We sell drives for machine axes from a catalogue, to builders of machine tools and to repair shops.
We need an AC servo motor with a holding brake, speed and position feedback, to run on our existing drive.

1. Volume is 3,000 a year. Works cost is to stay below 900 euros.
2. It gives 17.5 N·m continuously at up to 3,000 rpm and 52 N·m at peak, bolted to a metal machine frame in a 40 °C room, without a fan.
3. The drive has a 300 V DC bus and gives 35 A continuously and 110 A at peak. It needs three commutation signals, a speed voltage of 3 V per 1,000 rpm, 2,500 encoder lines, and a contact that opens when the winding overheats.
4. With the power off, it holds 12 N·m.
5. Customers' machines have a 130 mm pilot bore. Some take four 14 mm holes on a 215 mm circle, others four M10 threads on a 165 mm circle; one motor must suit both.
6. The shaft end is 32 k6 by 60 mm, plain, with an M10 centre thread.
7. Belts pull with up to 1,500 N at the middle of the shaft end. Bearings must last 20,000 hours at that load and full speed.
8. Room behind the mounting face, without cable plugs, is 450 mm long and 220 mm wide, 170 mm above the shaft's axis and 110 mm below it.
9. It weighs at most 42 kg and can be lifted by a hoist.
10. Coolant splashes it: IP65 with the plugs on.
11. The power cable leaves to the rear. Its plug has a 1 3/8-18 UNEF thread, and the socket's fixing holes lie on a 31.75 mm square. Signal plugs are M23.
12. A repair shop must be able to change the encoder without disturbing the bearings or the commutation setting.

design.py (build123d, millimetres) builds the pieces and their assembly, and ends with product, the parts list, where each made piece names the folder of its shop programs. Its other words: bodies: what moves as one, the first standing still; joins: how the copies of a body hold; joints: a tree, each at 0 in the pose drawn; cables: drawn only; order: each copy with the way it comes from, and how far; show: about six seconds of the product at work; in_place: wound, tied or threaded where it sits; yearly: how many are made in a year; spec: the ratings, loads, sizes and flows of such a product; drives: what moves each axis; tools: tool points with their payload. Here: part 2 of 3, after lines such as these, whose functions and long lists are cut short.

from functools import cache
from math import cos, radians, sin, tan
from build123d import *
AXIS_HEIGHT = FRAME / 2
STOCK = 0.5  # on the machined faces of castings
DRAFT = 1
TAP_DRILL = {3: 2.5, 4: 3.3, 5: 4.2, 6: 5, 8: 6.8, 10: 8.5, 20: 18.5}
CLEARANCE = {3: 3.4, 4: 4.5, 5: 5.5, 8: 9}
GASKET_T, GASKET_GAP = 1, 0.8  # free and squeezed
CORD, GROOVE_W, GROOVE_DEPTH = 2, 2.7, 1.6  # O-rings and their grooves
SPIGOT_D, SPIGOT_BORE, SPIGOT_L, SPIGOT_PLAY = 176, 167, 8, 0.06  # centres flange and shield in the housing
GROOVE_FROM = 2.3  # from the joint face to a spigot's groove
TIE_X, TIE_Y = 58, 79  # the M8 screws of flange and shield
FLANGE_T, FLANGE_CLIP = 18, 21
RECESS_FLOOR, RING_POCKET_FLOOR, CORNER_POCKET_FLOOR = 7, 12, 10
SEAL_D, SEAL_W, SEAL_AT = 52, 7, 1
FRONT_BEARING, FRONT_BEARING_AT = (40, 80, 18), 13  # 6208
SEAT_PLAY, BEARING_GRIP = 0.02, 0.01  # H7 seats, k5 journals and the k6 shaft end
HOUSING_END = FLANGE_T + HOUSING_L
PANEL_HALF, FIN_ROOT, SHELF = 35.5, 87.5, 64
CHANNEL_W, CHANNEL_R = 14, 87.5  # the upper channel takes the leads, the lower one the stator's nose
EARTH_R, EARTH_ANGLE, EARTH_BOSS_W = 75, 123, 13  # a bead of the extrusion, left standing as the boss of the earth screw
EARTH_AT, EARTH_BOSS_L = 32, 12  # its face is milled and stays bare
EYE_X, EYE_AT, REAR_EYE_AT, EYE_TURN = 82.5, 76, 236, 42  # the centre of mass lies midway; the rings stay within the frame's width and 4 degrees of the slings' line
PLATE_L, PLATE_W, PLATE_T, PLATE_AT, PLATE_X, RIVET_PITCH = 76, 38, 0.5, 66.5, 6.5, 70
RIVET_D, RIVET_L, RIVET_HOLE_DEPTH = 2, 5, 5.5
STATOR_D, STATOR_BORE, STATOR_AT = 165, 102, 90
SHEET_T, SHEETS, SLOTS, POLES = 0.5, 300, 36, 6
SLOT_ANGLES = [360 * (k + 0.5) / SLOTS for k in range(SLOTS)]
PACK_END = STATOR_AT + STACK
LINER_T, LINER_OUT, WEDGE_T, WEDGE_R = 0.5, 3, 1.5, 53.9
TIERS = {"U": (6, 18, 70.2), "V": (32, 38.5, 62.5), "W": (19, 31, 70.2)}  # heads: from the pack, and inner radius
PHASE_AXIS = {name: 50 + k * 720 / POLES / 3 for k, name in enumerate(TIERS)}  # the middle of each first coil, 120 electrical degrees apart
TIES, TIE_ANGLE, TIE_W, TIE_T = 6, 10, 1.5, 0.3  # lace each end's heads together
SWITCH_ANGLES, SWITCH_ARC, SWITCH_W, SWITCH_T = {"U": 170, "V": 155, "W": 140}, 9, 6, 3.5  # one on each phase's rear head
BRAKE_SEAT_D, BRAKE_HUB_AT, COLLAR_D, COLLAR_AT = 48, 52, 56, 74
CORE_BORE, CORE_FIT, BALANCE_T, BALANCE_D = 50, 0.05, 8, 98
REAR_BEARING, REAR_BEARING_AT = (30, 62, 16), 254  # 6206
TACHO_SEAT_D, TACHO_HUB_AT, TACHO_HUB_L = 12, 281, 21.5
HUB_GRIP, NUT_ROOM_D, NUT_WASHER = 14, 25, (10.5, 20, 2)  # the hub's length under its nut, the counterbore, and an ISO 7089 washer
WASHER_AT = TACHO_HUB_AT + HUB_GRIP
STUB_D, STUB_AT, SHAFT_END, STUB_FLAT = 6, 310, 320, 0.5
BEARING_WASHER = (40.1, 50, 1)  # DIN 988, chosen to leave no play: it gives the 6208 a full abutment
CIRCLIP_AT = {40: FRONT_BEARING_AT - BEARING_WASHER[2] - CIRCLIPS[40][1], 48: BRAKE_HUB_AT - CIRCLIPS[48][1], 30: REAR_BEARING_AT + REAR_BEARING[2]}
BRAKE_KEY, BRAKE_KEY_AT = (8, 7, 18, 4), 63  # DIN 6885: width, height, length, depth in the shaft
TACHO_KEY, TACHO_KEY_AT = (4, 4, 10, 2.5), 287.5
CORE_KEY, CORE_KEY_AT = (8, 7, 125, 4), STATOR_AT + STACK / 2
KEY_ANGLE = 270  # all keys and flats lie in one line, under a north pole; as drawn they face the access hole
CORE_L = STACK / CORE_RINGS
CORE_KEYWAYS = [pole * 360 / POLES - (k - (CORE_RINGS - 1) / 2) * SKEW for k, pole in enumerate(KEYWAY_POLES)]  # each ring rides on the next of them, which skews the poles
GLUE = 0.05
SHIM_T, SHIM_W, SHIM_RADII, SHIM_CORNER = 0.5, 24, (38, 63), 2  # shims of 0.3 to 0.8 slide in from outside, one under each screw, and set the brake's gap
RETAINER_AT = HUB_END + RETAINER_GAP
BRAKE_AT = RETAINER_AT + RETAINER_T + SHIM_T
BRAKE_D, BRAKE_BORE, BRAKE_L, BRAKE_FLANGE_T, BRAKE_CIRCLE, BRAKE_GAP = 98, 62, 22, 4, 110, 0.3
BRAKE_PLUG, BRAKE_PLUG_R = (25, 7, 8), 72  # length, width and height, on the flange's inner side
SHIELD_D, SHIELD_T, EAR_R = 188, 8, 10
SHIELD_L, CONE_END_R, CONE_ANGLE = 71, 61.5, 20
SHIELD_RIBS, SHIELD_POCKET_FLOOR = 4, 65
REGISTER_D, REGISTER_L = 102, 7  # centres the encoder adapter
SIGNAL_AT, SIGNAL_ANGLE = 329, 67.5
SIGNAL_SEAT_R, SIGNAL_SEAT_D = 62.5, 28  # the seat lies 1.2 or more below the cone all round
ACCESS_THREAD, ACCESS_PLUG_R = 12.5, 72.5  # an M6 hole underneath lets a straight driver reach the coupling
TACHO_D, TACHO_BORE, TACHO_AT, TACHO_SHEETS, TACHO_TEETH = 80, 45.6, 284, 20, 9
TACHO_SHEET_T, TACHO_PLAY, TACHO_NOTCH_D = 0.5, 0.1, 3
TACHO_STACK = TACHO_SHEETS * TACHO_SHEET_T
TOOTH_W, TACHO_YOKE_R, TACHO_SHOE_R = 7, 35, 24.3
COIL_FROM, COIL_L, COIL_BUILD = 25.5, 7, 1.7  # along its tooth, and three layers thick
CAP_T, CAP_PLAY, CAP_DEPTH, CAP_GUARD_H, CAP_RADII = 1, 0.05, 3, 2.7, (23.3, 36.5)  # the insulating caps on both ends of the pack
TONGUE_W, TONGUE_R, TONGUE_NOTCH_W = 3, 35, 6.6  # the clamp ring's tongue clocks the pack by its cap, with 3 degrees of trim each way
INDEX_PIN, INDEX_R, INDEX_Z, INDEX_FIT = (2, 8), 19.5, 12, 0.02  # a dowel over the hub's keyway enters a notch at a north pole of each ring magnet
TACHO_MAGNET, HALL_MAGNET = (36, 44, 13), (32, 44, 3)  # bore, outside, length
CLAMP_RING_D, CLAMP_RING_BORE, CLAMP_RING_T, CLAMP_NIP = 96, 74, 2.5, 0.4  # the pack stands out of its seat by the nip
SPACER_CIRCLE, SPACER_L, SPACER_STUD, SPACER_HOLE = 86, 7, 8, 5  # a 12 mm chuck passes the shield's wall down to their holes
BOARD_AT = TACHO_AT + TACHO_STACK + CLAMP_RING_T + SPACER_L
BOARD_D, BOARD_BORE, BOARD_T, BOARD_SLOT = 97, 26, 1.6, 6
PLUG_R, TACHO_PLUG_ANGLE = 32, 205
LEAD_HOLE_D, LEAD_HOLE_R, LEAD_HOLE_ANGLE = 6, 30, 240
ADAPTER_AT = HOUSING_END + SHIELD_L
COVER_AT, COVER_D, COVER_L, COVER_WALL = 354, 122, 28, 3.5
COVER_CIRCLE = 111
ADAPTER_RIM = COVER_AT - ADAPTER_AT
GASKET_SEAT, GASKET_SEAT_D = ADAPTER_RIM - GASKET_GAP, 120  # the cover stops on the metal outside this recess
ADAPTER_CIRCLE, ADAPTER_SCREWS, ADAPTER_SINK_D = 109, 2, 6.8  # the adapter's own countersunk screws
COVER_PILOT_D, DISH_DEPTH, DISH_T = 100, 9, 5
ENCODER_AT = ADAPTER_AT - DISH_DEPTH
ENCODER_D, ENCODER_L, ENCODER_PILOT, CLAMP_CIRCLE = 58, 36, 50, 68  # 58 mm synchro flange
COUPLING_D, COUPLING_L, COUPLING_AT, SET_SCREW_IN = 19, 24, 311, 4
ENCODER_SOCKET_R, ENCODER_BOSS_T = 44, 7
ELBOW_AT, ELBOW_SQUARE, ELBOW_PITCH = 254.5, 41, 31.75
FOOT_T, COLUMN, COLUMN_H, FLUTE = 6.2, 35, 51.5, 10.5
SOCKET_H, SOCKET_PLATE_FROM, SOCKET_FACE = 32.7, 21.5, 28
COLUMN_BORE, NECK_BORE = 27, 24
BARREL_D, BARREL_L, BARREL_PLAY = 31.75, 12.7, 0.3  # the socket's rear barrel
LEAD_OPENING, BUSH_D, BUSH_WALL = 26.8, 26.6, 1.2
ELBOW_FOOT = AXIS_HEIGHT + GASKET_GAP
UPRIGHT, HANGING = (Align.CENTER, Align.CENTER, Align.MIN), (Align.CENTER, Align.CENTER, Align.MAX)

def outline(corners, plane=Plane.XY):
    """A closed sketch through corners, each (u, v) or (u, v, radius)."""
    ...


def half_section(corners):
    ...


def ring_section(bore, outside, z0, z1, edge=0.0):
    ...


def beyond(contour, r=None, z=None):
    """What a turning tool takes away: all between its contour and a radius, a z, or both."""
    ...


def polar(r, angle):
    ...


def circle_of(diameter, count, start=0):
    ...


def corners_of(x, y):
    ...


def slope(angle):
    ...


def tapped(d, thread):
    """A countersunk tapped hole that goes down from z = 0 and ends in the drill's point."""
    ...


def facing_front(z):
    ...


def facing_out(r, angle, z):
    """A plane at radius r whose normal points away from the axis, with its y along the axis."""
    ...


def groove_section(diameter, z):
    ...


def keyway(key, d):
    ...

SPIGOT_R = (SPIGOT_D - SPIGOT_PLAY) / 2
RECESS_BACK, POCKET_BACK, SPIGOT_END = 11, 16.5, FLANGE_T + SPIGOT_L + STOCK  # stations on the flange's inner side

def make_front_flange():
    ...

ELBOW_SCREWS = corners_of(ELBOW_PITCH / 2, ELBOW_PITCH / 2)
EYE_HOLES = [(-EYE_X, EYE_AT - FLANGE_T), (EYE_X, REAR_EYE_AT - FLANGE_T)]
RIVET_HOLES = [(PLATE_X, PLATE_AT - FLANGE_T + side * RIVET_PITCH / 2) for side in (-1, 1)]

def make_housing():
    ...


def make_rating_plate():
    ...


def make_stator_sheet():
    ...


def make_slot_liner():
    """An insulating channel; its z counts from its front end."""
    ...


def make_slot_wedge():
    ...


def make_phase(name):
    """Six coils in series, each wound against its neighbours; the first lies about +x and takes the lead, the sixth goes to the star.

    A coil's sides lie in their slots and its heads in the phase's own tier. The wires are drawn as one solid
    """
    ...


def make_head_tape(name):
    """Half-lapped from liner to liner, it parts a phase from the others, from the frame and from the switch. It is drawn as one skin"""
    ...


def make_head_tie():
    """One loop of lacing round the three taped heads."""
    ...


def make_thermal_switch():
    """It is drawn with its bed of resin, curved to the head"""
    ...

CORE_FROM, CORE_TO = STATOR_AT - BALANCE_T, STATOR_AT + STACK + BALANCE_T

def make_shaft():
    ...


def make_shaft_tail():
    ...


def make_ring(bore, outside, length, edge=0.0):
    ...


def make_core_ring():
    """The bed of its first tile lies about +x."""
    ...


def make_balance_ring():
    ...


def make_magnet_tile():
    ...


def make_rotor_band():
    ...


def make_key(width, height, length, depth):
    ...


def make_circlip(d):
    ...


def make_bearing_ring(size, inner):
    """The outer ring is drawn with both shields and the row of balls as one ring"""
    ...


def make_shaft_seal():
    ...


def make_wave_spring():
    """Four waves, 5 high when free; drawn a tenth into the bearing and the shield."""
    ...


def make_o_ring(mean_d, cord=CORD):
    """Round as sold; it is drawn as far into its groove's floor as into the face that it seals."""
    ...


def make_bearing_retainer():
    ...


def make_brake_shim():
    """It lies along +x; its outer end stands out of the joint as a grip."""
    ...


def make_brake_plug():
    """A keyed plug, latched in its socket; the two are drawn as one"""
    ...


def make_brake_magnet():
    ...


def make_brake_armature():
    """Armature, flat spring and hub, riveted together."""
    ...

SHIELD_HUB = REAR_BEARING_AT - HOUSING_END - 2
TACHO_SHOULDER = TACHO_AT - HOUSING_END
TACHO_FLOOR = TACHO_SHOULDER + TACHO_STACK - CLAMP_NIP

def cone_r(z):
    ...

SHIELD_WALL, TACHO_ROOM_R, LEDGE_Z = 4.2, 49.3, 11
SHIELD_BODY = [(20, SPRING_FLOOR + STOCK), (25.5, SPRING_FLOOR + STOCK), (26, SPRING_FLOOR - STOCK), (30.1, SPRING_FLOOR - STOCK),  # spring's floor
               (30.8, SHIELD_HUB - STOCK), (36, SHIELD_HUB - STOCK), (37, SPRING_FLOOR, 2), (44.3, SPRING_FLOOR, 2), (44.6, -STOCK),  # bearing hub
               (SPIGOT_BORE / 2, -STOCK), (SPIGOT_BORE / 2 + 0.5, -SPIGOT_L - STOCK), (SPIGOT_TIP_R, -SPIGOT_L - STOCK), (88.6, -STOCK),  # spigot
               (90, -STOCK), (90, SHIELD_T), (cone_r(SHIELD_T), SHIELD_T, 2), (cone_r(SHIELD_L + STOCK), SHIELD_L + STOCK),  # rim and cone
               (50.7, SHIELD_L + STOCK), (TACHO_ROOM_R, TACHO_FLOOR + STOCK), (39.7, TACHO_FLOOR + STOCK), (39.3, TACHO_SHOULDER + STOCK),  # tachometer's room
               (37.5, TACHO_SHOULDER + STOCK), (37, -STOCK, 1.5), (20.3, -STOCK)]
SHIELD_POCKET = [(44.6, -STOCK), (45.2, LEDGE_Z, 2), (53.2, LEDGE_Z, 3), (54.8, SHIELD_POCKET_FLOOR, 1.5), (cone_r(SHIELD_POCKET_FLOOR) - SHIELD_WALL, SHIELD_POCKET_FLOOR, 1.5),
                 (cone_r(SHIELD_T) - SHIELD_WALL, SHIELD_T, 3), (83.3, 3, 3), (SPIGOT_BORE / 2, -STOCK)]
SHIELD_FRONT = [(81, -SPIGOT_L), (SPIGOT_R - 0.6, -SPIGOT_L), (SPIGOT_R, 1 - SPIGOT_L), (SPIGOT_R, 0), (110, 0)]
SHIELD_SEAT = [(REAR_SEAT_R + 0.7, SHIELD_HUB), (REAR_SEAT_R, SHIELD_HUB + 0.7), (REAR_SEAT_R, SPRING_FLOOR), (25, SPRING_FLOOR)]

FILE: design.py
SHIELD_REGISTER = [(REGISTER_D / 2 + 0.6, SHIELD_L), (REGISTER_D / 2, SHIELD_L - 1.5), (REGISTER_D / 2, SHIELD_L - REGISTER_L - 1), (49, SHIELD_L - REGISTER_L - 1)]
TACHO_SEAT = [(TACHO_ROOM_R, TACHO_FLOOR + 1), (TACHO_ROOM_R, TACHO_FLOOR), (TACHO_D / 2 + 0.5, TACHO_FLOOR), (TACHO_D / 2, TACHO_FLOOR - 0.5), (TACHO_D / 2, TACHO_SHOULDER), (36.5, TACHO_SHOULDER)]
COVER_THREAD, SPACER_THREAD, ADAPTER_THREAD = 14, 7.5, 7
SHIELD_RIB_T, RIBS_FROM, COVER_BOSS_W, COVER_BOSS_Z, ADAPTER_BOSS_W, ADAPTER_BOSS_Z = 2.5, 3, 6.8, 53.5, 6, 60.5
ACCESS_Z, ACCESS_PAD_R, ACCESS_PAD_W = COUPLING_AT + SET_SCREW_IN - HOUSING_END, 64, 10
SIGNAL_Z = SIGNAL_AT - HOUSING_END
SIGNAL_WALL_FROM, SIGNAL_WALL_L, SIGNAL_WALL_R, SIGNAL_WALL_TAPER = 50, 30, 12, 18
SIGNAL_PINS_R, SIGNAL_PINS = 56, {-10: 13, 0: 7, 10: 13}  # degrees from the socket, and depth


def socket_core():
    """The slide that forms the signal socket's seat and hole."""
    with BuildPart() as core:
        with Locations(facing_out(SIGNAL_SEAT_R + STOCK, SIGNAL_ANGLE, SIGNAL_Z)):
            Cone(SIGNAL_SEAT_D / 2 - 0.9, SIGNAL_SEAT_D / 2 - 0.1, 14, align=UPRIGHT)
            Cone(8.2, 9, 18, align=HANGING)
    return core.part


@cache
def shield_casting():
    with BuildPart() as pocket:
        revolve(half_section(SHIELD_POCKET), Axis.Z)
        with BuildSketch(Plane.XY.offset(RIBS_FROM)):
            with PolarLocations(64, SHIELD_RIBS):
                Rectangle(44, SHIELD_RIB_T)
        extrude(amount=SHIELD_POCKET_FLOOR, taper=-1, mode=Mode.SUBTRACT)  # ribs
        with Locations((0, 0, 1)), PolarLocations(SPACER_CIRCLE / 2, 4):
            Cone(3.2, 3.7, LEDGE_Z, align=UPRIGHT, mode=Mode.SUBTRACT)  # bosses of the spacers
        with BuildSketch(Plane.XY.offset(COVER_BOSS_Z)):
            with PolarLocations(60, 4, 45):
                Rectangle(20, COVER_BOSS_W)
        extrude(amount=14, taper=-1.5, mode=Mode.SUBTRACT)  # bosses of the cover's screws
        with BuildSketch(Plane.XY.offset(ADAPTER_BOSS_Z)):
            with PolarLocations(60, ADAPTER_SCREWS):
                Rectangle(20, ADAPTER_BOSS_W)
        extrude(amount=6, taper=-1.5, mode=Mode.SUBTRACT)  # bosses of the adapter's screws
        with BuildSketch(Plane.XY.offset(ACCESS_Z - ACCESS_PAD_W / 2)):
            with PolarLocations(ACCESS_PAD_R + 10, 1, KEY_ANGLE):
                RectangleRounded(20, ACCESS_PAD_W, 2)
        extrude(amount=25, taper=-1.5, mode=Mode.SUBTRACT)  # thickens the wall at the access hole
        with BuildSketch(facing_out(SIGNAL_WALL_FROM, SIGNAL_ANGLE, SIGNAL_Z)):
            Circle(SIGNAL_WALL_R)
        extrude(amount=SIGNAL_WALL_L, taper=-SIGNAL_WALL_TAPER, mode=Mode.SUBTRACT)  # wall round the signal socket
        with BuildSketch(Plane.XY.offset(SIGNAL_Z).rotated((0, 0, SIGNAL_ANGLE))):
            end, flare = SIGNAL_WALL_FROM + SIGNAL_WALL_L, SIGNAL_WALL_R + SIGNAL_WALL_L * slope(SIGNAL_WALL_TAPER)
            Polygon((SIGNAL_WALL_FROM, -SIGNAL_WALL_R), (end, -flare), (end, flare), (SIGNAL_WALL_FROM, SIGNAL_WALL_R), align=None)
        extrude(amount=16, taper=-1.5, mode=Mode.SUBTRACT)  # carries that wall on to the pocket's floor
    with BuildPart() as shield:
        with BuildSketch(Plane.XY.offset(-STOCK)) as rim:
            Circle(SHIELD_D / 2)
            with Locations(corners_of(TIE_X, TIE_Y)):
                Circle(EAR_R)
            fillet(rim.vertices().filter_by(lambda v: abs(v.Y) > TIE_X and Vector(v).length < SHIELD_D / 2 + 0.1), 3)
        extrude(amount=SHIELD_T + STOCK, taper=2)
        Cylinder(89, 40, mode=Mode.SUBTRACT)
        revolve(half_section(SHIELD_BODY), Axis.Z)
        add([pocket.part, socket_core()], mode=Mode.SUBTRACT)
        with Locations((0, 0, SHIELD_L + STOCK)), PolarLocations(COVER_CIRCLE / 2, 4, 45):
            Cone(1.2, 1.6, 9, align=HANGING, mode=Mode.SUBTRACT)  # cored leads
        for angle, depth in SIGNAL_PINS.items():
            with Locations((*polar(SIGNAL_PINS_R, SIGNAL_ANGLE + angle), SHIELD_L + STOCK)):
                Cone(1.7, 2.4, depth, align=HANGING, mode=Mode.SUBTRACT)  # lighten the wall behind the socket
    return shield.part


def make_rear_shield():
    casting, cover_hole, spacer_hole, adapter_hole = shield_casting(), tapped(4, COVER_THREAD), tapped(3, SPACER_THREAD), tapped(3, ADAPTER_THREAD)
    with BuildPart() as shield:
        add(casting)
        for cut in (beyond(SHIELD_FRONT, z=-12), beyond([(0, SHIELD_HUB), (40, SHIELD_HUB)], z=-30), beyond(SHIELD_SEAT, r=0), beyond([(0, SHIELD_L), (65, SHIELD_L)], z=75),
                    beyond(SHIELD_REGISTER, r=0), beyond(TACHO_SEAT, r=0), groove_section(2 * SPIGOT_R, -GROOVE_FROM - GROOVE_W)):
            revolve(cut, Axis.Z, mode=Mode.SUBTRACT)
        with Locations(corners_of(TIE_X, TIE_Y)):
            Hole(CLEARANCE[8] / 2)
        with Locations((0, 0, SHIELD_L)), PolarLocations(COVER_CIRCLE / 2, 4, 45):
            add(cover_hole, mode=Mode.SUBTRACT)
        with Locations((0, 0, TACHO_FLOOR)), PolarLocations(SPACER_CIRCLE / 2, 4):
            add(spacer_hole, mode=Mode.SUBTRACT)
        with Locations((0, 0, SHIELD_L)), PolarLocations(ADAPTER_CIRCLE / 2, ADAPTER_SCREWS):
            add(adapter_hole, mode=Mode.SUBTRACT)
        with Locations(facing_out(cone_r(ACCESS_Z), KEY_ANGLE, ACCESS_Z)):
            Cylinder(3, 2 * ACCESS_THREAD, mode=Mode.SUBTRACT)  # M6
            Cylinder(TAP_DRILL[6] / 2, cone_r(ACCESS_Z) - TACHO_ROOM_R + 1, align=HANGING, mode=Mode.SUBTRACT)
        with Locations(facing_out(SIGNAL_SEAT_R, SIGNAL_ANGLE, SIGNAL_Z)):
            Cylinder(SIGNAL_SEAT_D / 2, 20, align=UPRIGHT, mode=Mode.SUBTRACT)
            Hole(10, 18)  # M20 x 1.5
    return shield.part


# Tachometer

TACHO_MAGNET_Z = TACHO_AT + (TACHO_STACK - TACHO_MAGNET[2]) / 2 - TACHO_HUB_AT
HALL_MAGNET_Z = TACHO_HUB_L - HALL_MAGNET[2]
HUB_FRONT = [(TACHO_MAGNET[0] / 2 - GLUE - 0.5, 0), (TACHO_MAGNET[0] / 2 - GLUE, 0.5), (TACHO_MAGNET[0] / 2 - GLUE, TACHO_MAGNET_Z + TACHO_MAGNET[2]),
             (TACHO_MAGNET[1] / 2, TACHO_MAGNET_Z + TACHO_MAGNET[2]), (TACHO_MAGNET[1] / 2, HALL_MAGNET_Z)]
HUB_REAR = [(HALL_MAGNET[0] / 2 - GLUE - 0.5, TACHO_HUB_L), (HALL_MAGNET[0] / 2 - GLUE, TACHO_HUB_L - 0.5), (HALL_MAGNET[0] / 2 - GLUE, HALL_MAGNET_Z)]
HUB_BORE = [(TACHO_SEAT_D / 2 + 0.6, 0), (TACHO_SEAT_D / 2, 0.6), (TACHO_SEAT_D / 2, HUB_GRIP)]
NUT_ROOM = [(NUT_ROOM_D / 2 + 0.4, TACHO_HUB_L), (NUT_ROOM_D / 2, TACHO_HUB_L - 0.4), (NUT_ROOM_D / 2, HUB_GRIP)]


def make_tacho_hub():
    with BuildPart() as hub:
        revolve(half_section([*HUB_FRONT, *reversed(HUB_REAR), *NUT_ROOM, *reversed(HUB_BORE)]), Axis.Z)
        extrude(keyway(TACHO_KEY, TACHO_SEAT_D), TACHO_HUB_L, dir=(0, 0, 1), mode=Mode.SUBTRACT)
        with Locations((INDEX_R, 0)):
            Hole((INDEX_PIN[0] - INDEX_FIT) / 2)
    return hub.part


def make_ring_magnet(size, seat_z):
    """Its notch takes the hub's dowel."""
    d, length = INDEX_PIN
    with BuildPart() as magnet:
        revolve(ring_section(size[0], size[1], 0, size[2]), Axis.Z)
        with Locations((INDEX_R, 0, INDEX_Z + length / 2 - seat_z)):
            Box(10, d + 0.1, length + 0.4, mode=Mode.SUBTRACT)
    return magnet.part


def tacho_slot_corners():
    """A slot about +x, between two parallel-sided teeth."""
    half = 180 / TACHO_TEETH
    flank = [Vector(along, -TOOTH_W / 2).rotate(Axis.Z, half) for along in (TACHO_SHOE_R + 0.5, TACHO_YOKE_R - 0.5)]
    side = [(TACHO_BORE / 2 - 1, 1.2), (TACHO_SHOE_R, 1.2), *((p.X, p.Y) for p in flank)]
    return [(r, -w) for r, w in side] + [(TACHO_YOKE_R + 0.5, 0)] + side[::-1]


def make_tacho_sheet():
    with BuildPart() as sheet:
        with BuildSketch():
            Circle((TACHO_D - TACHO_PLAY) / 2)
            Circle(TACHO_BORE / 2, mode=Mode.SUBTRACT)
            with PolarLocations(0, TACHO_TEETH, 180 / TACHO_TEETH):
                add(outline(tacho_slot_corners()), mode=Mode.SUBTRACT)
            with PolarLocations(TACHO_D / 2, 3):
                Circle(TACHO_NOTCH_D / 2, mode=Mode.SUBTRACT)  # the weld seams lie below the rim
        extrude(amount=TACHO_SHEET_T)
    return sheet.part


def make_tacho_cap():
    """Covers one end of the pack, which lies below z = 0, and reaches into its slots; two guards keep the coils in place."""
    inner, outer = CAP_RADII
    with BuildSketch() as slot:
        add(outline(tacho_slot_corners()))
        offset(amount=-CAP_PLAY, kind=Kind.INTERSECTION)
    with BuildSketch() as window:
        add(outline(tacho_slot_corners()[1:-1]))
        offset(amount=-CAP_PLAY - CAP_T, kind=Kind.INTERSECTION)
        with Locations((TACHO_SHOE_R, 0)):
            Rectangle(6, 4)
    with BuildPart() as cap:
        revolve(half_section([(inner, 0), (outer, 0), (outer, CAP_GUARD_H), (outer - 1, CAP_GUARD_H), (outer - 1, CAP_T), (inner + 1, CAP_T), (inner + 1, CAP_GUARD_H), (inner, CAP_GUARD_H)]), Axis.Z)
        with BuildSketch():
            with PolarLocations(0, TACHO_TEETH, 180 / TACHO_TEETH):
                add(slot.sketch)
        extrude(amount=-CAP_DEPTH)
        with BuildSketch():
            with PolarLocations(0, TACHO_TEETH, 180 / TACHO_TEETH):
                add(window.sketch)
        extrude(amount=CAP_DEPTH, both=True, mode=Mode.SUBTRACT)
        with Locations((TONGUE_R - 0.3, 0)):
            Box(5, TONGUE_NOTCH_W, CAP_GUARD_H, align=(Align.MIN, Align.CENTER, Align.MIN), mode=Mode.SUBTRACT)
    return cap.part


def make_tacho_coil():
    across, along = TOOTH_W + 2 * (CAP_T + CAP_PLAY), TACHO_STACK + 2 * CAP_T
    with BuildPart() as coil:
        with BuildSketch(facing_out(COIL_FROM, 0, TACHO_STACK / 2)):
            RectangleRounded(across + 2 * COIL_BUILD, along + 2 * COIL_BUILD, COIL_BUILD)
            Rectangle(across, along, mode=Mode.SUBTRACT)
        extrude(amount=COIL_L)
    return coil.part


def make_clamp_ring():
    with BuildPart() as ring:
        with BuildSketch():
            Circle(CLAMP_RING_D / 2)
            Circle(CLAMP_RING_BORE / 2, mode=Mode.SUBTRACT)
            with Locations((TONGUE_R, 0)):
                RectangleRounded(4, TONGUE_W, 0.5, align=(Align.MIN, Align.CENTER))
            with PolarLocations(SPACER_CIRCLE / 2, 4):
                Circle(CLEARANCE[3] / 2, mode=Mode.SUBTRACT)
        extrude(amount=CLAMP_RING_T)
    return ring.part


def make_spacer():
    with BuildPart() as spacer:
        with BuildSketch():
            RegularPolygon(2.5, 6, major_radius=False)
        extrude(amount=SPACER_L)
        Cylinder(1.5, SPACER_STUD, align=HANGING)
        with Locations((0, 0, SPACER_L)):
            Hole(1.5, SPACER_HOLE)
    return spacer.part


def make_hall_board():
    with BuildPart() as board:
        with BuildSketch():
            Circle(BOARD_D / 2)
            Circle(BOARD_BORE / 2, mode=Mode.SUBTRACT)
            with PolarLocations(SPACER_CIRCLE / 2, 4):
                SlotCenterToCenter(BOARD_SLOT, CLEARANCE[3], rotation=90, mode=Mode.SUBTRACT)
            with Locations(polar(LEAD_HOLE_R, LEAD_HOLE_ANGLE)):
                Circle(LEAD_HOLE_D / 2, mode=Mode.SUBTRACT)
        extrude(amount=BOARD_T)
    return board.part


def make_header(pins):
    """JST PH top-entry header. The header is soldered and its keyed plug is pushed in; the two are drawn as one"""
    length = 2 * pins + 1.9
    with BuildPart() as header:
        Box(4.5, length, 6, align=UPRIGHT)
        with Locations((0, 0, 6)):
            Box(3.5, length - 0.6, 2, align=UPRIGHT)
    return header.part


# Encoder, its adapter and the cover

REGISTER_R = (REGISTER_D - SPIGOT_PLAY) / 2
DISH_FRONT = -DISH_DEPTH - DISH_T
ADAPTER_FRONT = [(45, DISH_FRONT), (46, DISH_FRONT + 1), (46, -REGISTER_L), (REGISTER_R - 0.6, -REGISTER_L), (REGISTER_R, 1 - REGISTER_L), (REGISTER_R, 0),
                 (COVER_D / 2 - 0.4, 0), (COVER_D / 2, 0.4)]
ADAPTER_REAR = [(COVER_PILOT_D / 2 - 0.6, ADAPTER_RIM + 2.7), (COVER_PILOT_D / 2, ADAPTER_RIM + 2.1), (COVER_PILOT_D / 2, ADAPTER_RIM), (COVER_D / 2 - 0.2, ADAPTER_RIM), (COVER_D / 2, ADAPTER_RIM - 0.2)]
ADAPTER_INSIDE = [(47, ADAPTER_RIM + 2.7), (46, -2), (42, -4), (41.5, -DISH_DEPTH), (ENCODER_PILOT / 2 + 0.5, -DISH_DEPTH),
                  ((ENCODER_PILOT + SEAT_PLAY) / 2, -DISH_DEPTH - 0.5), ((ENCODER_PILOT + SEAT_PLAY) / 2, DISH_FRONT)]
CLAMP_START, CLAMP_H = 30, 5.5


def make_encoder_adapter():
    with BuildPart() as adapter:
        revolve(half_section([*ADAPTER_FRONT, *reversed(ADAPTER_REAR), *ADAPTER_INSIDE]), Axis.Z)
        revolve(groove_section(2 * REGISTER_R, -GROOVE_FROM - GROOVE_W), Axis.Z, mode=Mode.SUBTRACT)
        revolve(ring_section(COVER_PILOT_D, GASKET_SEAT_D, GASKET_SEAT, ADAPTER_RIM), Axis.Z, mode=Mode.SUBTRACT)
        with PolarLocations(COVER_CIRCLE / 2, 4, 45):
            Hole(CLEARANCE[4] / 2)
        with Locations((0, 0, GASKET_SEAT)), PolarLocations(ADAPTER_CIRCLE / 2, ADAPTER_SCREWS):
            CounterSinkHole(CLEARANCE[3] / 2, ADAPTER_SINK_D / 2, counter_sink_angle=90)
        with Locations((0, 0, -DISH_DEPTH)), PolarLocations(CLAMP_CIRCLE / 2, 3, CLAMP_START):
            CounterSinkHole(1.5, 1.8, counter_sink_angle=90)  # M3
    return adapter.part


def make_encoder():
    r, pilot, bore = ENCODER_D / 2, ENCODER_PILOT / 2, STUB_D / 2 + 0.02
    with BuildPart() as encoder:
        revolve(half_section([(bore, -3), (pilot - 0.5, -3), (pilot, -2.5), (pilot, 0), (r, 0), (r, 3), (pilot + 1, 3), (pilot + 1, 6), (r, 6), (r, ENCODER_L, 2), (0, ENCODER_L), (0, 20), (bore, 20)]), Axis.Z)
    return encoder.part


def make_encoder_shaft():
    with BuildPart() as shaft:
        revolve(half_section([(0, -13), (STUB_D / 2 - 0.4, -13), (STUB_D / 2 - 0.01, -12.6), (STUB_D / 2 - 0.01, 19.95), (0, 19.95)]), Axis.Z)
        with Locations((0, STUB_D / 2 - STUB_FLAT, -5)):
            Box(STUB_D, 2, 9, align=(Align.CENTER, Align.MIN, Align.MAX), mode=Mode.SUBTRACT)
    return shaft.part


def make_synchro_clamp():
    """It stands on its heel, so that the screw draws its lip onto the encoder's flange."""
    lip = CLAMP_CIRCLE / 2 - ENCODER_D / 2
    with BuildPart() as clamp:
        extrude(half_section([(0.2 - lip, 0.4), (2.5, 0.4), (2.5, 0), (4, 0), (4, CLAMP_H), (-lip - 2, CLAMP_H), (-lip - 2, 3), (0.2 - lip, 3)]), 4.5, both=True)
        Hole(1.6)
    return clamp.part


def make_coupling():
    r, bore, hub = COUPLING_D / 2, STUB_D / 2, 2 * SET_SCREW_IN
    folds = [(radius, hub + z + dz) for z in (0, 2, 4, 6) for radius, dz in ((r - 3, 0), (r - 3, 0.5), (r - 0.5, 0.5), (r - 0.5, 1.5), (r - 3, 1.5))]
    with BuildPart() as coupling:
        revolve(half_section([(bore + 0.4, 0), (r, 0), (r, hub), *folds, (r - 3, COUPLING_L - hub), (r, COUPLING_L - hub), (r, COUPLING_L), (bore + 0.4, COUPLING_L), (bore, COUPLING_L - 0.4),
                         (bore, COUPLING_L - hub), (r - 3.5, COUPLING_L - hub), (r - 3.5, hub), (bore, hub), (bore, 0.4)]), Axis.Z)
        with Locations([facing_out(r, 90, z) for z in (SET_SCREW_IN, COUPLING_L - SET_SCREW_IN)]):
            Cylinder(2, r, align=HANGING, mode=Mode.SUBTRACT)  # M4
    return coupling.part


@cache
def cover_casting():
    r, floor = COVER_D / 2, COVER_L - COVER_WALL
    with BuildPart() as boss:
        inner = COVER_PILOT_D / 2 + 0.2
        extrude(outline([(inner, -4.3, 4), (r - 2, -4.3), (r - 2, 4.3), (inner, 4.3, 4)], Plane.XY.offset(-STOCK)), floor + 1, taper=-1.5)
    with BuildPart() as cover:
        revolve(half_section([(r, -STOCK), (r - COVER_L * slope(DRAFT), COVER_L, 1.2), (0, COVER_L), (0, floor), (r - COVER_WALL - 1, floor, 2), (r - COVER_WALL, -STOCK)]), Axis.Z)
        with PolarLocations(0, 4, 45):
            add(boss.part)  # screw bosses, which also take the adapter's pilot
        with PolarLocations(0, ADAPTER_SCREWS):
            add(boss.part)  # these press the gasket round the heads of the adapter's screws
        with Locations((0, 0, -STOCK)), PolarLocations(COVER_CIRCLE / 2 - 0.5, ADAPTER_SCREWS):
            Cone(2.3, 1.7, 16, align=UPRIGHT, mode=Mode.SUBTRACT)  # core them out
        with Locations((0, 0, -STOCK)), PolarLocations(COVER_CIRCLE / 2, 4, 45):
            Cone(2.1, 1.6, COVER_L + STOCK, align=UPRIGHT, mode=Mode.SUBTRACT)  # cored leads
        with Locations((0, -ENCODER_SOCKET_R, COVER_L - ENCODER_BOSS_T)):
            Cone(14.2, 14.6, ENCODER_BOSS_T - 1, align=UPRIGHT)
            Cone(8.9, 8.5, ENCODER_BOSS_T, align=UPRIGHT, mode=Mode.SUBTRACT)
    return cover.part


def make_rear_cover():
    casting = cover_casting()
    with BuildPart() as cover:
        add(casting)
        split(bisect_by=Plane.XY)
        with PolarLocations(COVER_CIRCLE / 2, 4, 45):
            Hole(CLEARANCE[4] / 2)
        with Locations((0, -ENCODER_SOCKET_R, COVER_L)):
            Hole(10, ENCODER_BOSS_T + 1)  # M20 x 1.5
    return cover.part


COVER_GASKET_D, COVER_GASKET_BORE, COVER_GASKET_HOLE = GASKET_SEAT_D - 0.6, COVER_PILOT_D + 1, 4.2


def make_cover_gasket():
    with BuildPart() as gasket:
        with BuildSketch():
            Circle(COVER_GASKET_D / 2)
            Circle(COVER_GASKET_BORE / 2, mode=Mode.SUBTRACT)
            with PolarLocations(COVER_CIRCLE / 2, 4, 45):
                Circle(COVER_GASKET_HOLE / 2, mode=Mode.SUBTRACT)
        extrude(amount=GASKET_T)
    return gasket.part


# Power elbow; the die parts along y = 0, and the socket's face looks to -x

SOCKET_THREADS = 6, 8  # the upper pair is blind, the lower goes through
BARREL_MOUTH = BARREL_D + BARREL_PLAY + 0.5


def elbow_block(x0, x1, z0, z1, half_width):
    """A block that is drafted both ways from the parting."""
    with BuildPart() as block:
        extrude(outline([(x0, z0), (x1, z0), (x1, z1), (x0, z1)], Plane.XZ), half_width, both=True, taper=DRAFT)
    return block.part


def column_core():
    top = COLUMN_H - 4
    with BuildPart() as core:
        revolve(half_section([(0, -1), (COLUMN_BORE / 2, -1), (COLUMN_BORE / 2 - top * slope(1.5), top, 2), (0, top)]), Axis.Z)
    return core.part


def neck_core():
    half = NECK_BORE / 2
    with BuildPart() as core:
        mouth = [(-half, SOCKET_H - half, half), (half, SOCKET_H - half, half), (half, SOCKET_H + half + 1, 5), (-half, SOCKET_H + half + 1, 5)]
        extrude(outline(mouth, Plane.YZ.offset(-SOCKET_FACE - 1)), SOCKET_FACE + 1, taper=1.5)
        with Locations(facing_out(SOCKET_FACE + 1, 180, SOCKET_H)):
            Cone((BARREL_D + BARREL_PLAY) / 2, BARREL_MOUTH / 2, 1 + BARREL_L - GASKET_GAP + BARREL_PLAY, align=HANGING)
    return core.part


@cache
def elbow_casting():
    half, square = COLUMN / 2, ELBOW_SQUARE / 2
    lean = square * slope(DRAFT)
    quarter = [(half, 0), (half - 0.2, FLUTE, 1.5), (FLUTE + 0.3, FLUTE + 0.3, 4.5), (FLUTE, half, 1.5)]
    front = [(x, -y, *r) for x, y, *r in quarter[:0:-1]] + quarter
    plan = front + [(-x, -y, *r) for x, y, *r in front]
    with BuildPart() as foot:
        add(elbow_block(-square, square, -STOCK - lean, FOOT_T + ELBOW_PITCH / 2 * slope(DRAFT), square))
        fillet(foot.edges().filter_by(Axis.Z).filter_by(lambda e: abs(e.center().Y) > 1), 3.5)
    with BuildPart() as plate:
        add(elbow_block(-SOCKET_FACE - STOCK - lean, -SOCKET_PLATE_FROM, SOCKET_H - square, SOCKET_H + square, square))
        fillet(plate.edges().filter_by(Axis.X).filter_by(lambda e: abs(e.center().Y) > 1), 4)
    with BuildPart() as body:
        extrude(outline(plan, Plane.XY.offset(1)), COLUMN_H + 1, dir=(0, 0, 1))
        with BuildSketch(Plane.YZ):
            with Locations((0, SOCKET_H)):
                Circle(half)
                Rectangle(COLUMN, COLUMN_H - SOCKET_H + 2, align=(Align.CENTER, Align.MIN))
        extrude(amount=-SOCKET_PLATE_FROM - 2)
        add(elbow_block(-40, 40, -5, COLUMN_H, square), mode=Mode.INTERSECT)
        fillet(body.edges().filter_by(lambda e: e.center().Z > COLUMN_H - 1 and abs(e.center().Y) > 0.1 and e.center().X > -SOCKET_PLATE_FROM), 1.2)
    with BuildPart() as elbow:
        add([foot.part, plate.part, body.part])
        add([column_core(), neck_core()], mode=Mode.SUBTRACT)
    return elbow.part


def make_power_elbow():
    casting = elbow_casting()
    with BuildPart() as elbow:
        add(casting)
        split(bisect_by=Plane.XY)
        split(bisect_by=Plane.YZ.offset(-SOCKET_FACE))
        with Locations(facing_front(0)), Locations(ELBOW_SCREWS):
            Cylinder(CLEARANCE[3] / 2, FOOT_T + 1, align=HANGING, mode=Mode.SUBTRACT)
        with Locations(facing_out(SOCKET_FACE, 180, SOCKET_H)):
            for pair, length in zip((ELBOW_SCREWS[:2], ELBOW_SCREWS[2:]), SOCKET_THREADS):
                with Locations(pair):
                    add(tapped(3, length), mode=Mode.SUBTRACT)
    return elbow.part


ELBOW_GASKET_BORE, ELBOW_GASKET_HOLE, ELBOW_GASKET_CORNER = 32.4, 3.2, 4


def make_elbow_gasket():
    with BuildPart() as gasket:
        with BuildSketch():
            RectangleRounded(ELBOW_SQUARE, ELBOW_SQUARE, ELBOW_GASKET_CORNER)
            Circle(ELBOW_GASKET_BORE / 2, mode=Mode.SUBTRACT)
            with Locations(ELBOW_SCREWS):
                Circle(ELBOW_GASKET_HOLE / 2, mode=Mode.SUBTRACT)
        extrude(amount=GASKET_T)
    return gasket.part


BUSH_DOWN, BUSH_UP = 7, 4

def make_lead_bush():
    """Lines the opening for the leads and centres the elbow on it."""
    r, bore = BUSH_D / 2, BUSH_D / 2 - BUSH_WALL
    with BuildPart() as bush:
        revolve(half_section([(bore + 0.1, -BUSH_DOWN, 0.4), (r - 0.15, -BUSH_DOWN, 0.4), (r, 0), (r + 1.3, 0), (r + 1.3, GASKET_GAP), (r, GASKET_GAP), (r - 0.15, BUSH_UP, 0.4), (bore - 0.1, BUSH_UP, 0.4)]), Axis.Z)
    return bush.part


# Sockets and fasteners; z = 0 is the face that bears on the work

POWER_PINS = {"U": (5, 1), "V": (3.5, -6.5), "W": (-4, -6), "earth": (-4, 6)}  # across and up
SMALL_PINS = {"brake +": (1.5, 8.3), "brake -": (5, 6.5), "switch 1": (-8.5, 0), "switch 2": (-5, 0), "spare": (0, 0)}
SOCKET_FLANGE_T, SOCKET_L, SOCKET_PITCH = 2, 19.05, 25.4 / 18


def make_power_socket():
    """The leads' crimp contacts latch in its keyed insert from behind."""
    r, end = 17.45, SOCKET_FLANGE_T + SOCKET_L
    crests = [(radius, end - 0.4 - SOCKET_PITCH * (k - half)) for k in range(11, 0, -1) for radius, half in ((r - 0.7, 0), (r, 0.5))]  # 1 3/8-18 UNEF
    with BuildPart() as socket:
        with BuildSketch():
            RectangleRounded(39, 39, 3.5)
            with Locations(ELBOW_SCREWS):
                Circle(1.6, mode=Mode.SUBTRACT)
        extrude(amount=SOCKET_FLANGE_T)
        revolve(half_section([(0, -BARREL_L), (BARREL_D / 2, -BARREL_L, 1), (BARREL_D / 2, 1), (r - 0.7, 1), *crests, (r - 0.7, end - 0.4), (r - 0.7, end), (15.2, end), (15.2, 3), (0, 3)]), Axis.Z)
        with Locations((0, 15.2, 3)):
            Box(2.4, 2.4, end - 4, align=UPRIGHT)  # key
        for pins, d in ((POWER_PINS, 3.6), (SMALL_PINS, 1.6)):
            with Locations([(*pin, 3) for pin in pins.values()]):
                Cylinder(d / 2, 13, align=UPRIGHT)
    return socket.part


SIGNAL_L = 19.5
SIGNAL_TAIL = 10
SOCKET_RING_D, SOCKET_CORD, SOCKET_GROOVE_DEPTH = 21, 1.5, 1.2


def make_m23_socket(pins, keys):
    crests = [(radius, SIGNAL_L - 6.5 + k + dz) for k in range(6) for radius, dz in ((10.9, 0), (11.5, 0.5))]  # M23 x 1
    floor = SIGNAL_L - 10
    with BuildPart() as socket:
        revolve(half_section([(0, -SIGNAL_TAIL), (8, -SIGNAL_TAIL), (8, -8), (10, -8), (10, 0), (13, 0), (13, 3), (11.5, 3), (11.5, SIGNAL_L - 7), *crests, (10.8, SIGNAL_L),
                              (9.6, SIGNAL_L), (9.6, floor), (0, floor)]), Axis.Z)
        revolve(ring_section(SOCKET_RING_D - 0.5, SOCKET_RING_D + 2 * SOCKET_CORD + 0.5, 0, SOCKET_GROOVE_DEPTH), Axis.Z, mode=Mode.SUBTRACT)
        with Locations([(*pin, floor) for pin in pins]):
            Cylinder(0.5, 7, align=UPRIGHT)
        with Locations([Rot(0, 0, angle) * Pos(9.6, 0, floor) for angle in keys]):
            Box(2, 1.8, 8, align=UPRIGHT)
    return socket.part


def make_signal_socket():
    return make_m23_socket(circle_of(13, 9) + circle_of(5, 3), keys=[90])


def make_encoder_socket():
    """Other pins and other keys than the signal socket's, so that neither takes the other's plug"""
    return make_m23_socket(circle_of(14, 11) + circle_of(7.5, 5) + [(0, 0)], keys=[20, 160])


CAP_HEADS = {3: (5.5, 2.5), 4: (7, 3), 5: (8.5, 4), 6: (10, 5), 8: (13, 6)}  # ISO 4762: head and key


def make_cap_screw(d, length):
    head, key = CAP_HEADS[d]
    with BuildPart() as screw:
        revolve(half_section([(0, -length), (0.4 * d, -length), (d / 2, 0.1 * d - length), (d / 2, 0), (head / 2, 0), (head / 2, 0.9 * d), (head / 2 - 0.1 * d, d), (0, d)]), Axis.Z)
        with BuildSketch(Plane.XY.offset(d)):
            RegularPolygon(key / 2, 6, major_radius=False)
        extrude(amount=-0.55 * d, mode=Mode.SUBTRACT)
    return screw.part


def make_button_screw():
    with BuildPart() as screw:
        revolve(half_section([(0, -8), (1.2, -8), (1.5, -7.7), (1.5, 0), (2.85, 0), (2.85, 0.4), (2, 1.65, 1.2), (0, 1.65)]), Axis.Z)
        with BuildSketch(Plane.XY.offset(1.65)):
            RegularPolygon(1, 6, major_radius=False)
        extrude(amount=-1.1, mode=Mode.SUBTRACT)
    return screw.part


def make_countersunk_screw():
    """ISO 10642 M3 x 10."""
    with BuildPart() as screw:
        revolve(half_section([(0, -10), (1.2, -10), (1.5, -9.7), (1.5, -1.86), (3.36, 0), (0, 0)]), Axis.Z)
        with BuildSketch():
            RegularPolygon(1, 6, major_radius=False)
        extrude(amount=-1.1, mode=Mode.SUBTRACT)
    return screw.part


def make_set_screw(d, length):
    with BuildPart() as screw:
        revolve(half_section([(0, -length), (0.4 * d, -length), (d / 2, 0.1 * d - length), (d / 2, 0), (0, 0)]), Axis.Z)
        with BuildSketch():
            RegularPolygon(d / 4, 6, major_radius=False)
        extrude(amount=-0.52 * d, mode=Mode.SUBTRACT)
    return screw.part


def make_dowel(d, length):
    with BuildPart() as dowel:
        Cylinder(d / 2, length, align=UPRIGHT)
        chamfer(dowel.edges().filter_by(GeomType.CIRCLE), d / 10)
    return dowel.part


def make_lock_nut():
    """ISO 7040 M10."""
    with BuildPart() as nut:
        with BuildSketch():
            RegularPolygon(8, 6, major_radius=False)
        extrude(amount=8.4)
        with Locations((0, 0, 8.4)):
            Cone(7.5, 6.4, 3, align=UPRIGHT)
        Hole(5)
    return nut.part


LUG_T, LUG_L, LUG_BARREL, EARTH_WASHER = 1, 16, 2.7, (6.4, 11, 0.7)


def make_earth_lug():
    with BuildPart() as lug:
        with BuildSketch():
            Circle(5.5)
            Rectangle(9, 5, align=(Align.MIN, Align.CENTER))
            Circle(3.25, mode=Mode.SUBTRACT)
        extrude(amount=LUG_T)
        with Locations((8, 0, LUG_BARREL)):
            Cylinder(2.6, LUG_L - 8, rotation=(0, 90, 0), align=UPRIGHT)
    return lug.part


def make_drive_rivet():
    with BuildPart() as rivet:
        revolve(half_section([(0, -RIVET_L), (RIVET_D / 2 - 0.3, -RIVET_L), (RIVET_D / 2, 0.6 - RIVET_L), (RIVET_D / 2, 0), (1.8, 0), (1.8, 1.3, 1.2), (0, 1.3)]), Axis.Z)
    return rivet.part


def make_lifting_eye():
    """DIN 580 M8: eye 20 inside and 36 outside, collar 20."""
    with BuildPart() as eye:
        revolve(half_section([(0, -13), (3.3, -13), (4, -12.3), (4, 0), (10, 0), (10, 3.5, 1), (6, 7), (0, 7)]), Axis.Z)
        with Locations((0, 0, 19)):
            Torus(14, 4, rotation=(90, 0, 0))
    return eye.part


# Places in the product

def station(s, turn=0):
    return Plane(origin=(-s, 0, AXIS_HEIGHT), x_dir=(0, -1, 0), z_dir=(-1, 0, 0)).location * Rot(0, 0, turn)


def on_rotor(s, turn=0):
    """Turns a piece's +x to the line of the keys."""
    return station(s, KEY_ANGLE + turn)


def heads_rear(s, spots):
    return [station(s) * Pos(x, y) for x, y in spots]


def heads_front(s, spots):
    return [place * Rot(180, 0, 0) for place in heads_rear(s, spots)]


def both_ends(start, end, turn=0):
    """For a piece that stands on each end of a pack."""
    return [station(start, turn) * Rot(180, 0, 0), station(end, turn)]


def radial(s, r, angle):
    return station(s) * facing_out(r, angle, 0).location


def on_top(s, x, height, turn=0):
    return Location((-s, -x, AXIS_HEIGHT + height), (0, 0, turn))


ELBOW = on_top(ELBOW_AT, 0, ELBOW_FOOT)
SOCKET_AT = ELBOW_AT + SOCKET_FACE + GASKET_GAP
SOCKET_Y = ELBOW_FOOT + SOCKET_H
SIGNAL_PLACES = [radial(SIGNAL_AT, SIGNAL_SEAT_R, SIGNAL_ANGLE), station(COVER_AT + COVER_L) * Pos(0, -ENCODER_SOCKET_R)]  # the second is the encoder's
HEAD_AT = {name: PACK_END + (near + far) / 2 for name, (near, far, _) in TIERS.items()}
EARTH_LUG = station(EARTH_AT - EARTH_WASHER[2], EARTH_ANGLE) * Pos(EARTH_R, 0) * Rot(180, 0, 0) * Rot(0, 0, 90)
COIL_TOP, COIL_STEP = TACHO_AT + TACHO_STACK + CAP_T + COIL_BUILD, 360 / TACHO_TEETH
BOARD_TOP = BOARD_AT + BOARD_T
PLUG_TOP = BOARD_TOP + 8
TILE_PLACES = [(k, 360 * pole / POLES - keyway_angle) for k, keyway_angle in enumerate(CORE_KEYWAYS) for pole in range(POLES)]
SQUEEZE = (GASKET_T - GASKET_GAP) / 2
GROOVE_MIDDLE = GROOVE_FROM + GROOVE_W / 2

if __name__ == "__main__":
    stator_sheet, liner, wedge, tacho_sheet, tacho_coil = make_stator_sheet(), make_slot_liner(), make_slot_wedge(), make_tacho_sheet(), make_tacho_coil()
    core_ring, balance_ring, tile = make_core_ring(), make_balance_ring(), make_magnet_tile()
    housing_o_ring, elbow_gasket, rivet, eye = make_o_ring(SPIGOT_D - GROOVE_DEPTH), make_elbow_gasket(), make_drive_rivet(), make_lifting_eye()
    tape, tie, switch, shim, cap = {name: make_head_tape(name) for name in TIERS}, make_head_tie(), make_thermal_switch(), make_brake_shim(), make_tacho_cap()
    spacer, clamp, set_screw, small_washer = make_spacer(), make_synchro_clamp(), make_set_screw(4, 6), make_ring(3.2, 7, 0.5)
    m8x25, m5x30, m4x45, m3x12, m3x10, m3x6 = (make_cap_screw(*size) for size in ((8, 25), (5, 30), (4, 45), (3, 12), (3, 10), (3, 6)))
    m3x8, countersunk, socket_o_ring = make_button_screw(), make_countersunk_screw(), make_o_ring(SOCKET_RING_D + SOCKET_CORD, SOCKET_CORD)
    assembly = Compound(children=[
        station(FLANGE_T) * make_housing(),  # Housing-1
        station(0) * make_front_flange(),  # Front flange-1
        station(HOUSING_END) * make_rear_shield(),  # Rear shield-1
        station(ADAPTER_AT) * make_encoder_adapter(),  # Encoder adapter-1
        *[place * countersunk for place in heads_rear(ADAPTER_AT + GASKET_SEAT, circle_of(ADAPTER_CIRCLE, ADAPTER_SCREWS))],  # Adapter screw
        radial(HOUSING_END + ACCESS_Z, ACCESS_PLUG_R, KEY_ANGLE) * make_set_screw(6, 8),  # Access plug-1
        station(COVER_AT) * make_rear_cover(),  # Rear cover-1
        station(COVER_AT - GASKET_GAP - SQUEEZE) * make_cover_gasket(),  # Cover gasket-1
        *[place * m8x25 for place in heads_front(CORNER_POCKET_FLOOR, corners_of(TIE_X, TIE_Y))],  # Flange screw
        *[place * m8x25 for place in heads_rear(HOUSING_END + SHIELD_T, corners_of(TIE_X, TIE_Y))],  # Shield screw
        *[place * m4x45 for place in heads_rear(COVER_AT + COVER_L, circle_of(COVER_CIRCLE, 4, 45))],  # Cover screw
        *[station(s) * housing_o_ring for s in (FLANGE_T + GROOVE_MIDDLE, HOUSING_END - GROOVE_MIDDLE)],  # Housing O-ring
        station(ADAPTER_AT - GROOVE_MIDDLE) * make_o_ring(REGISTER_D - GROOVE_DEPTH),  # Adapter O-ring-1
        *[station(STATOR_AT + k * SHEET_T) * stator_sheet for k in range(SHEETS)],  # Stator sheet
        *[station(STATOR_AT - LINER_OUT, angle) * liner for angle in SLOT_ANGLES],  # Slot liner
        *[station(STATOR_AT - LINER_OUT, angle) * Pos(WEDGE_R, 0) * wedge for angle in SLOT_ANGLES],  # Slot wedge
        station(STATOR_AT, PHASE_AXIS["U"]) * make_phase("U"),  # Phase winding U-1
        station(STATOR_AT, PHASE_AXIS["V"]) * make_phase("V"),  # Phase winding V-1
        station(STATOR_AT, PHASE_AXIS["W"]) * make_phase("W"),  # Phase winding W-1
        *[place * tape["U"] for place in both_ends(STATOR_AT, PACK_END, PHASE_AXIS["U"])],  # Head tape U
        *[place * tape["V"] for place in both_ends(STATOR_AT, PACK_END, PHASE_AXIS["V"])],  # Head tape V
        *[place * tape["W"] for place in both_ends(STATOR_AT, PACK_END, PHASE_AXIS["W"])],  # Head tape W
        *[place * tie for k in range(TIES) for place in both_ends(STATOR_AT, PACK_END, TIE_ANGLE + 360 * k / TIES)],  # Head tie
        *[station(HEAD_AT[name], angle) * switch for name, angle in SWITCH_ANGLES.items()],  # Thermal switch
        on_rotor(0, -90) * make_shaft(),  # Shaft-1
        on_rotor(0, -90) * make_shaft_tail(),  # Shaft tail-1
        radial(CORE_KEY_AT, CORE_BORE / 2 - CORE_KEY[3], KEY_ANGLE) * make_key(*CORE_KEY),  # Core key-1
        *[on_rotor(s) * balance_ring for s in (CORE_FROM, CORE_TO - BALANCE_T)],  # Balance ring
        *[on_rotor(STATOR_AT + k * CORE_L, -keyway_angle) * core_ring for k, keyway_angle in enumerate(CORE_KEYWAYS)],  # Core ring
        *[on_rotor(STATOR_AT + k * CORE_L, angle) * tile for k, angle in TILE_PLACES],  # Magnet tile
        on_rotor(STATOR_AT) * make_rotor_band(),  # Rotor band-1
        station(FRONT_BEARING_AT) * make_bearing_ring(FRONT_BEARING, False),  # Front bearing outer ring-1
        station(FRONT_BEARING_AT) * make_bearing_ring(FRONT_BEARING, True),  # Front bearing inner ring-1
        station(REAR_BEARING_AT) * make_bearing_ring(REAR_BEARING, False),  # Rear bearing outer ring-1
        station(REAR_BEARING_AT) * make_bearing_ring(REAR_BEARING, True),  # Rear bearing inner ring-1
        on_rotor(FRONT_BEARING_AT - BEARING_WASHER[2]) * make_ring(*BEARING_WASHER),  # Bearing washer-1
        on_rotor(CIRCLIP_AT[40]) * make_circlip(40),  # Front circlip-1
        on_rotor(CIRCLIP_AT[48], 90) * make_circlip(48),  # Brake circlip-1
        on_rotor(CIRCLIP_AT[30]) * make_circlip(30),  # Rear circlip-1
        station(REAR_BEARING_AT + REAR_BEARING[2]) * make_wave_spring(),  # Wave spring-1
        station(SEAL_AT) * make_shaft_seal(),  # Shaft seal-1
        station(RETAINER_AT) * make_bearing_retainer(),  # Bearing retainer-1
        *[station(BRAKE_AT - SHIM_T, angle) * shim for angle in range(45, 360, 90)],  # Brake shim
        station(BRAKE_AT) * make_brake_magnet(),  # Brake magnet-1
        *[place * m5x30 for place in heads_rear(BRAKE_AT + BRAKE_FLANGE_T, circle_of(BRAKE_CIRCLE, 4, 45))],  # Brake screw
        on_rotor(BRAKE_HUB_AT) * make_brake_armature(),  # Brake armature-1
        station(POCKET_BACK) * Pos(0, BRAKE_PLUG_R) * make_brake_plug(),  # Brake plug-1
        radial(BRAKE_KEY_AT, BRAKE_SEAT_D / 2 - BRAKE_KEY[3], KEY_ANGLE) * make_key(*BRAKE_KEY),  # Brake key-1
        radial(TACHO_KEY_AT, TACHO_SEAT_D / 2 - TACHO_KEY[3], KEY_ANGLE) * make_key(*TACHO_KEY),  # Tacho key-1
        on_rotor(TACHO_HUB_AT) * make_tacho_hub(),  # Tacho hub-1
        on_rotor(TACHO_HUB_AT + INDEX_Z) * Pos(INDEX_R, 0) * make_dowel(*INDEX_PIN),  # Index pin-1
        on_rotor(TACHO_HUB_AT + TACHO_MAGNET_Z) * make_ring_magnet(TACHO_MAGNET, TACHO_MAGNET_Z),  # Tacho magnet-1
        on_rotor(TACHO_HUB_AT + HALL_MAGNET_Z) * make_ring_magnet(HALL_MAGNET, HALL_MAGNET_Z),  # Commutation magnet-1
        on_rotor(WASHER_AT) * make_ring(*NUT_WASHER),  # Tacho washer-1
        on_rotor(WASHER_AT + NUT_WASHER[2]) * make_lock_nut(),  # Tacho nut-1
        *[station(TACHO_AT + k * TACHO_SHEET_T) * tacho_sheet for k in range(TACHO_SHEETS)],  # Tacho sheet
        *[place * cap for place in both_ends(TACHO_AT, TACHO_AT + TACHO_STACK)],  # Tacho cap
        *[station(TACHO_AT, k * COIL_STEP) * tacho_coil for k in range(TACHO_TEETH)],  # Tacho coil
        station(TACHO_AT + TACHO_STACK) * make_clamp_ring(),  # Clamp ring-1
        *[place * spacer for place in heads_rear(BOARD_AT - SPACER_L, circle_of(SPACER_CIRCLE, 4))],  # Spacer
        station(BOARD_AT) * make_hall_board(),  # Hall board-1
        station(BOARD_TOP, SIGNAL_ANGLE) * Pos(PLUG_R, 0) * make_header(9),  # Signal plug-1
        station(BOARD_TOP, TACHO_PLUG_ANGLE) * Pos(PLUG_R, 0) * make_header(4),  # Tacho plug-1
        *[place * small_washer for place in heads_rear(BOARD_TOP, circle_of(SPACER_CIRCLE, 4))],  # Board washer
        *[place * m3x6 for place in heads_rear(BOARD_TOP + 0.5, circle_of(SPACER_CIRCLE, 4))],  # Board screw
        on_rotor(COUPLING_AT, -90) * make_coupling(),  # Coupling-1
        *[radial(COUPLING_AT + z, STUB_D / 2 - STUB_FLAT + 6, KEY_ANGLE) * set_screw for z in (SET_SCREW_IN, COUPLING_L - SET_SCREW_IN)],  # Set screw
        station(ENCODER_AT) * make_encoder(),  # Encoder-1
        on_rotor(ENCODER_AT, -90) * make_encoder_shaft(),  # Encoder shaft-1
        *[station(ENCODER_AT, CLAMP_START + 120 * k) * Pos(CLAMP_CIRCLE / 2, 0) * clamp for k in range(3)],  # Synchro clamp
        *[place * m3x10 for place in heads_rear(ENCODER_AT + CLAMP_H, circle_of(CLAMP_CIRCLE, 3, CLAMP_START))],  # Clamp screw
        SIGNAL_PLACES[0] * make_signal_socket(),  # Signal socket-1
        SIGNAL_PLACES[1] * make_encoder_socket(),  # Encoder socket-1
        *[place * Pos(0, 0, SOCKET_GROOVE_DEPTH / 2) * socket_o_ring for place in SIGNAL_PLACES],  # Socket O-ring
        EARTH_LUG * make_earth_lug(),  # Earth lug-1
        EARTH_LUG * Pos(0, 0, -EARTH_WASHER[2]) * make_ring(*EARTH_WASHER),  # Earth washer-1
        EARTH_LUG * Pos(0, 0, LUG_T) * make_cap_screw(6, 12),  # Earth screw-1
        on_top(ELBOW_AT, 0, AXIS_HEIGHT) * make_lead_bush(),  # Lead bush-1
        on_top(ELBOW_AT, 0, AXIS_HEIGHT - SQUEEZE) * elbow_gasket,  # Elbow gasket-1
        station(SOCKET_AT - GASKET_GAP - SQUEEZE) * Pos(0, SOCKET_Y) * elbow_gasket,  # Elbow gasket-2
        ELBOW * make_power_elbow(),  # Power elbow-1
        *[ELBOW * Pos(x, y, FOOT_T) * m3x12 for x, y in ELBOW_SCREWS],  # Elbow screw
        station(SOCKET_AT) * Pos(0, SOCKET_Y) * make_power_socket(),  # Power socket-1
        *[station(SOCKET_AT + SOCKET_FLANGE_T) * Pos(x, SOCKET_Y + y) * m3x8 for x, y in ELBOW_SCREWS],  # Socket screw
        on_top(PLATE_AT, PLATE_X, AXIS_HEIGHT) * make_rating_plate(),  # Rating plate-1
        *[on_top(FLANGE_T + z, x, AXIS_HEIGHT + PLATE_T) * rivet for x, z in RIVET_HOLES],  # Drive rivet
        *[on_top(FLANGE_T + z, x, SHELF, EYE_TURN) * eye for x, z in EYE_HOLES],  # Lifting eye
    ])


def spot(s, r, angle, out=0.0, rear=0.0, round_=0.0):
    """A point of a cable and its heading there: outward, rearward and round the axis."""
    place = station(s, angle) * Pos(r, 0)
    return ["frame", list(place.position), list((place * Pos(out, round_, rear)).position - place.position)]


def at(s, x, y, across=0.0, up=0.0, rear=0.0):
    return ["frame", [-s, -x, AXIS_HEIGHT + y], [-rear, -across, up]]


def up_the_elbow(s, x, pin, bend=12):
    """From the lined opening to a contact of the power socket."""
    across, height = pin[0], SOCKET_Y + pin[1]
    return [at(s, x, AXIS_HEIGHT - 3, up=1), at(s, x, height - bend, up=1), at(SOCKET_AT - BARREL_L, across, height, rear=1)]


def lead(d, colour, *through):
    return {"d": d, "finish": f"{colour} plastic", "through": list(through)}


def along_channel(x):
    """Past the stator, in the housing's upper channel."""
    return [at(s, x, CHANNEL_R - 2.3, rear=1) for s in (56, STATOR_AT, PACK_END)]


def at_brake_plug(end, side):
    return at(POCKET_BACK + 3.2, end * BRAKE_PLUG[0] / 2, BRAKE_PLUG_R + side, across=1)


def at_switch(name, end, way):
    return spot(HEAD_AT[name], OVER_HEADS, SWITCH_ANGLES[name] + end * SWITCH_ARC / 2, round_=way)


def coil_link(first, last, r):
    """From one tachometer coil over the heads to another."""
    over = [spot(COIL_TOP + 2.5, r, COIL_STEP * (k + 0.5), round_=1) for k in range(first, last)]
    return lead(0.6, "#b87333", spot(COIL_TOP, r, COIL_STEP * first, rear=1, round_=1), *over, spot(COIL_TOP, r, COIL_STEP * last, rear=-1, round_=1))


def tacho_lead(coil, pin, colour):
    """From a tachometer coil through the board's hole to the plug."""
    start, r, hole = COIL_STEP * coil, LEAD_HOLE_R + 1.2 * (pin - 1.5), LEAD_HOLE_ANGLE
    over = [spot(COIL_TOP + 3.5, r, (start + hole) / 2, round_=1 if start < hole else -1)] * (start != hole)
    return lead(1, colour, spot(COIL_TOP, r, start, rear=1), *over, spot(BOARD_AT, r, hole, rear=1), spot(PLUG_TOP, r, hole, rear=1),
                spot(PLUG_TOP + 8, r, (hole + TACHO_PLUG_ANGLE) / 2, round_=-1), spot(PLUG_TOP, PLUG_R, TACHO_PLUG_ANGLE + 3.6 * (pin - 1.5), rear=-1))


def service_loop(s, first, last, r, rise=0, steps=7):
    """Slack round the axis, so that a socket can be drawn out on its cable."""
    return [spot(s + rise * k / steps, r, first + (last - first) * k / steps, round_=1) for k in range(steps + 1)]


def copies(name, count, first=1):
    return [f"{name}-{k}" for k in range(first, first + count)]


def made(folder, material, finish):
    return {"folder": folder, "material": material, "finish": finish}


def bought(name, material, finish, grams, **more):
    return {"bought": name, "material": material, "finish": finish, "grams": grams, **more}
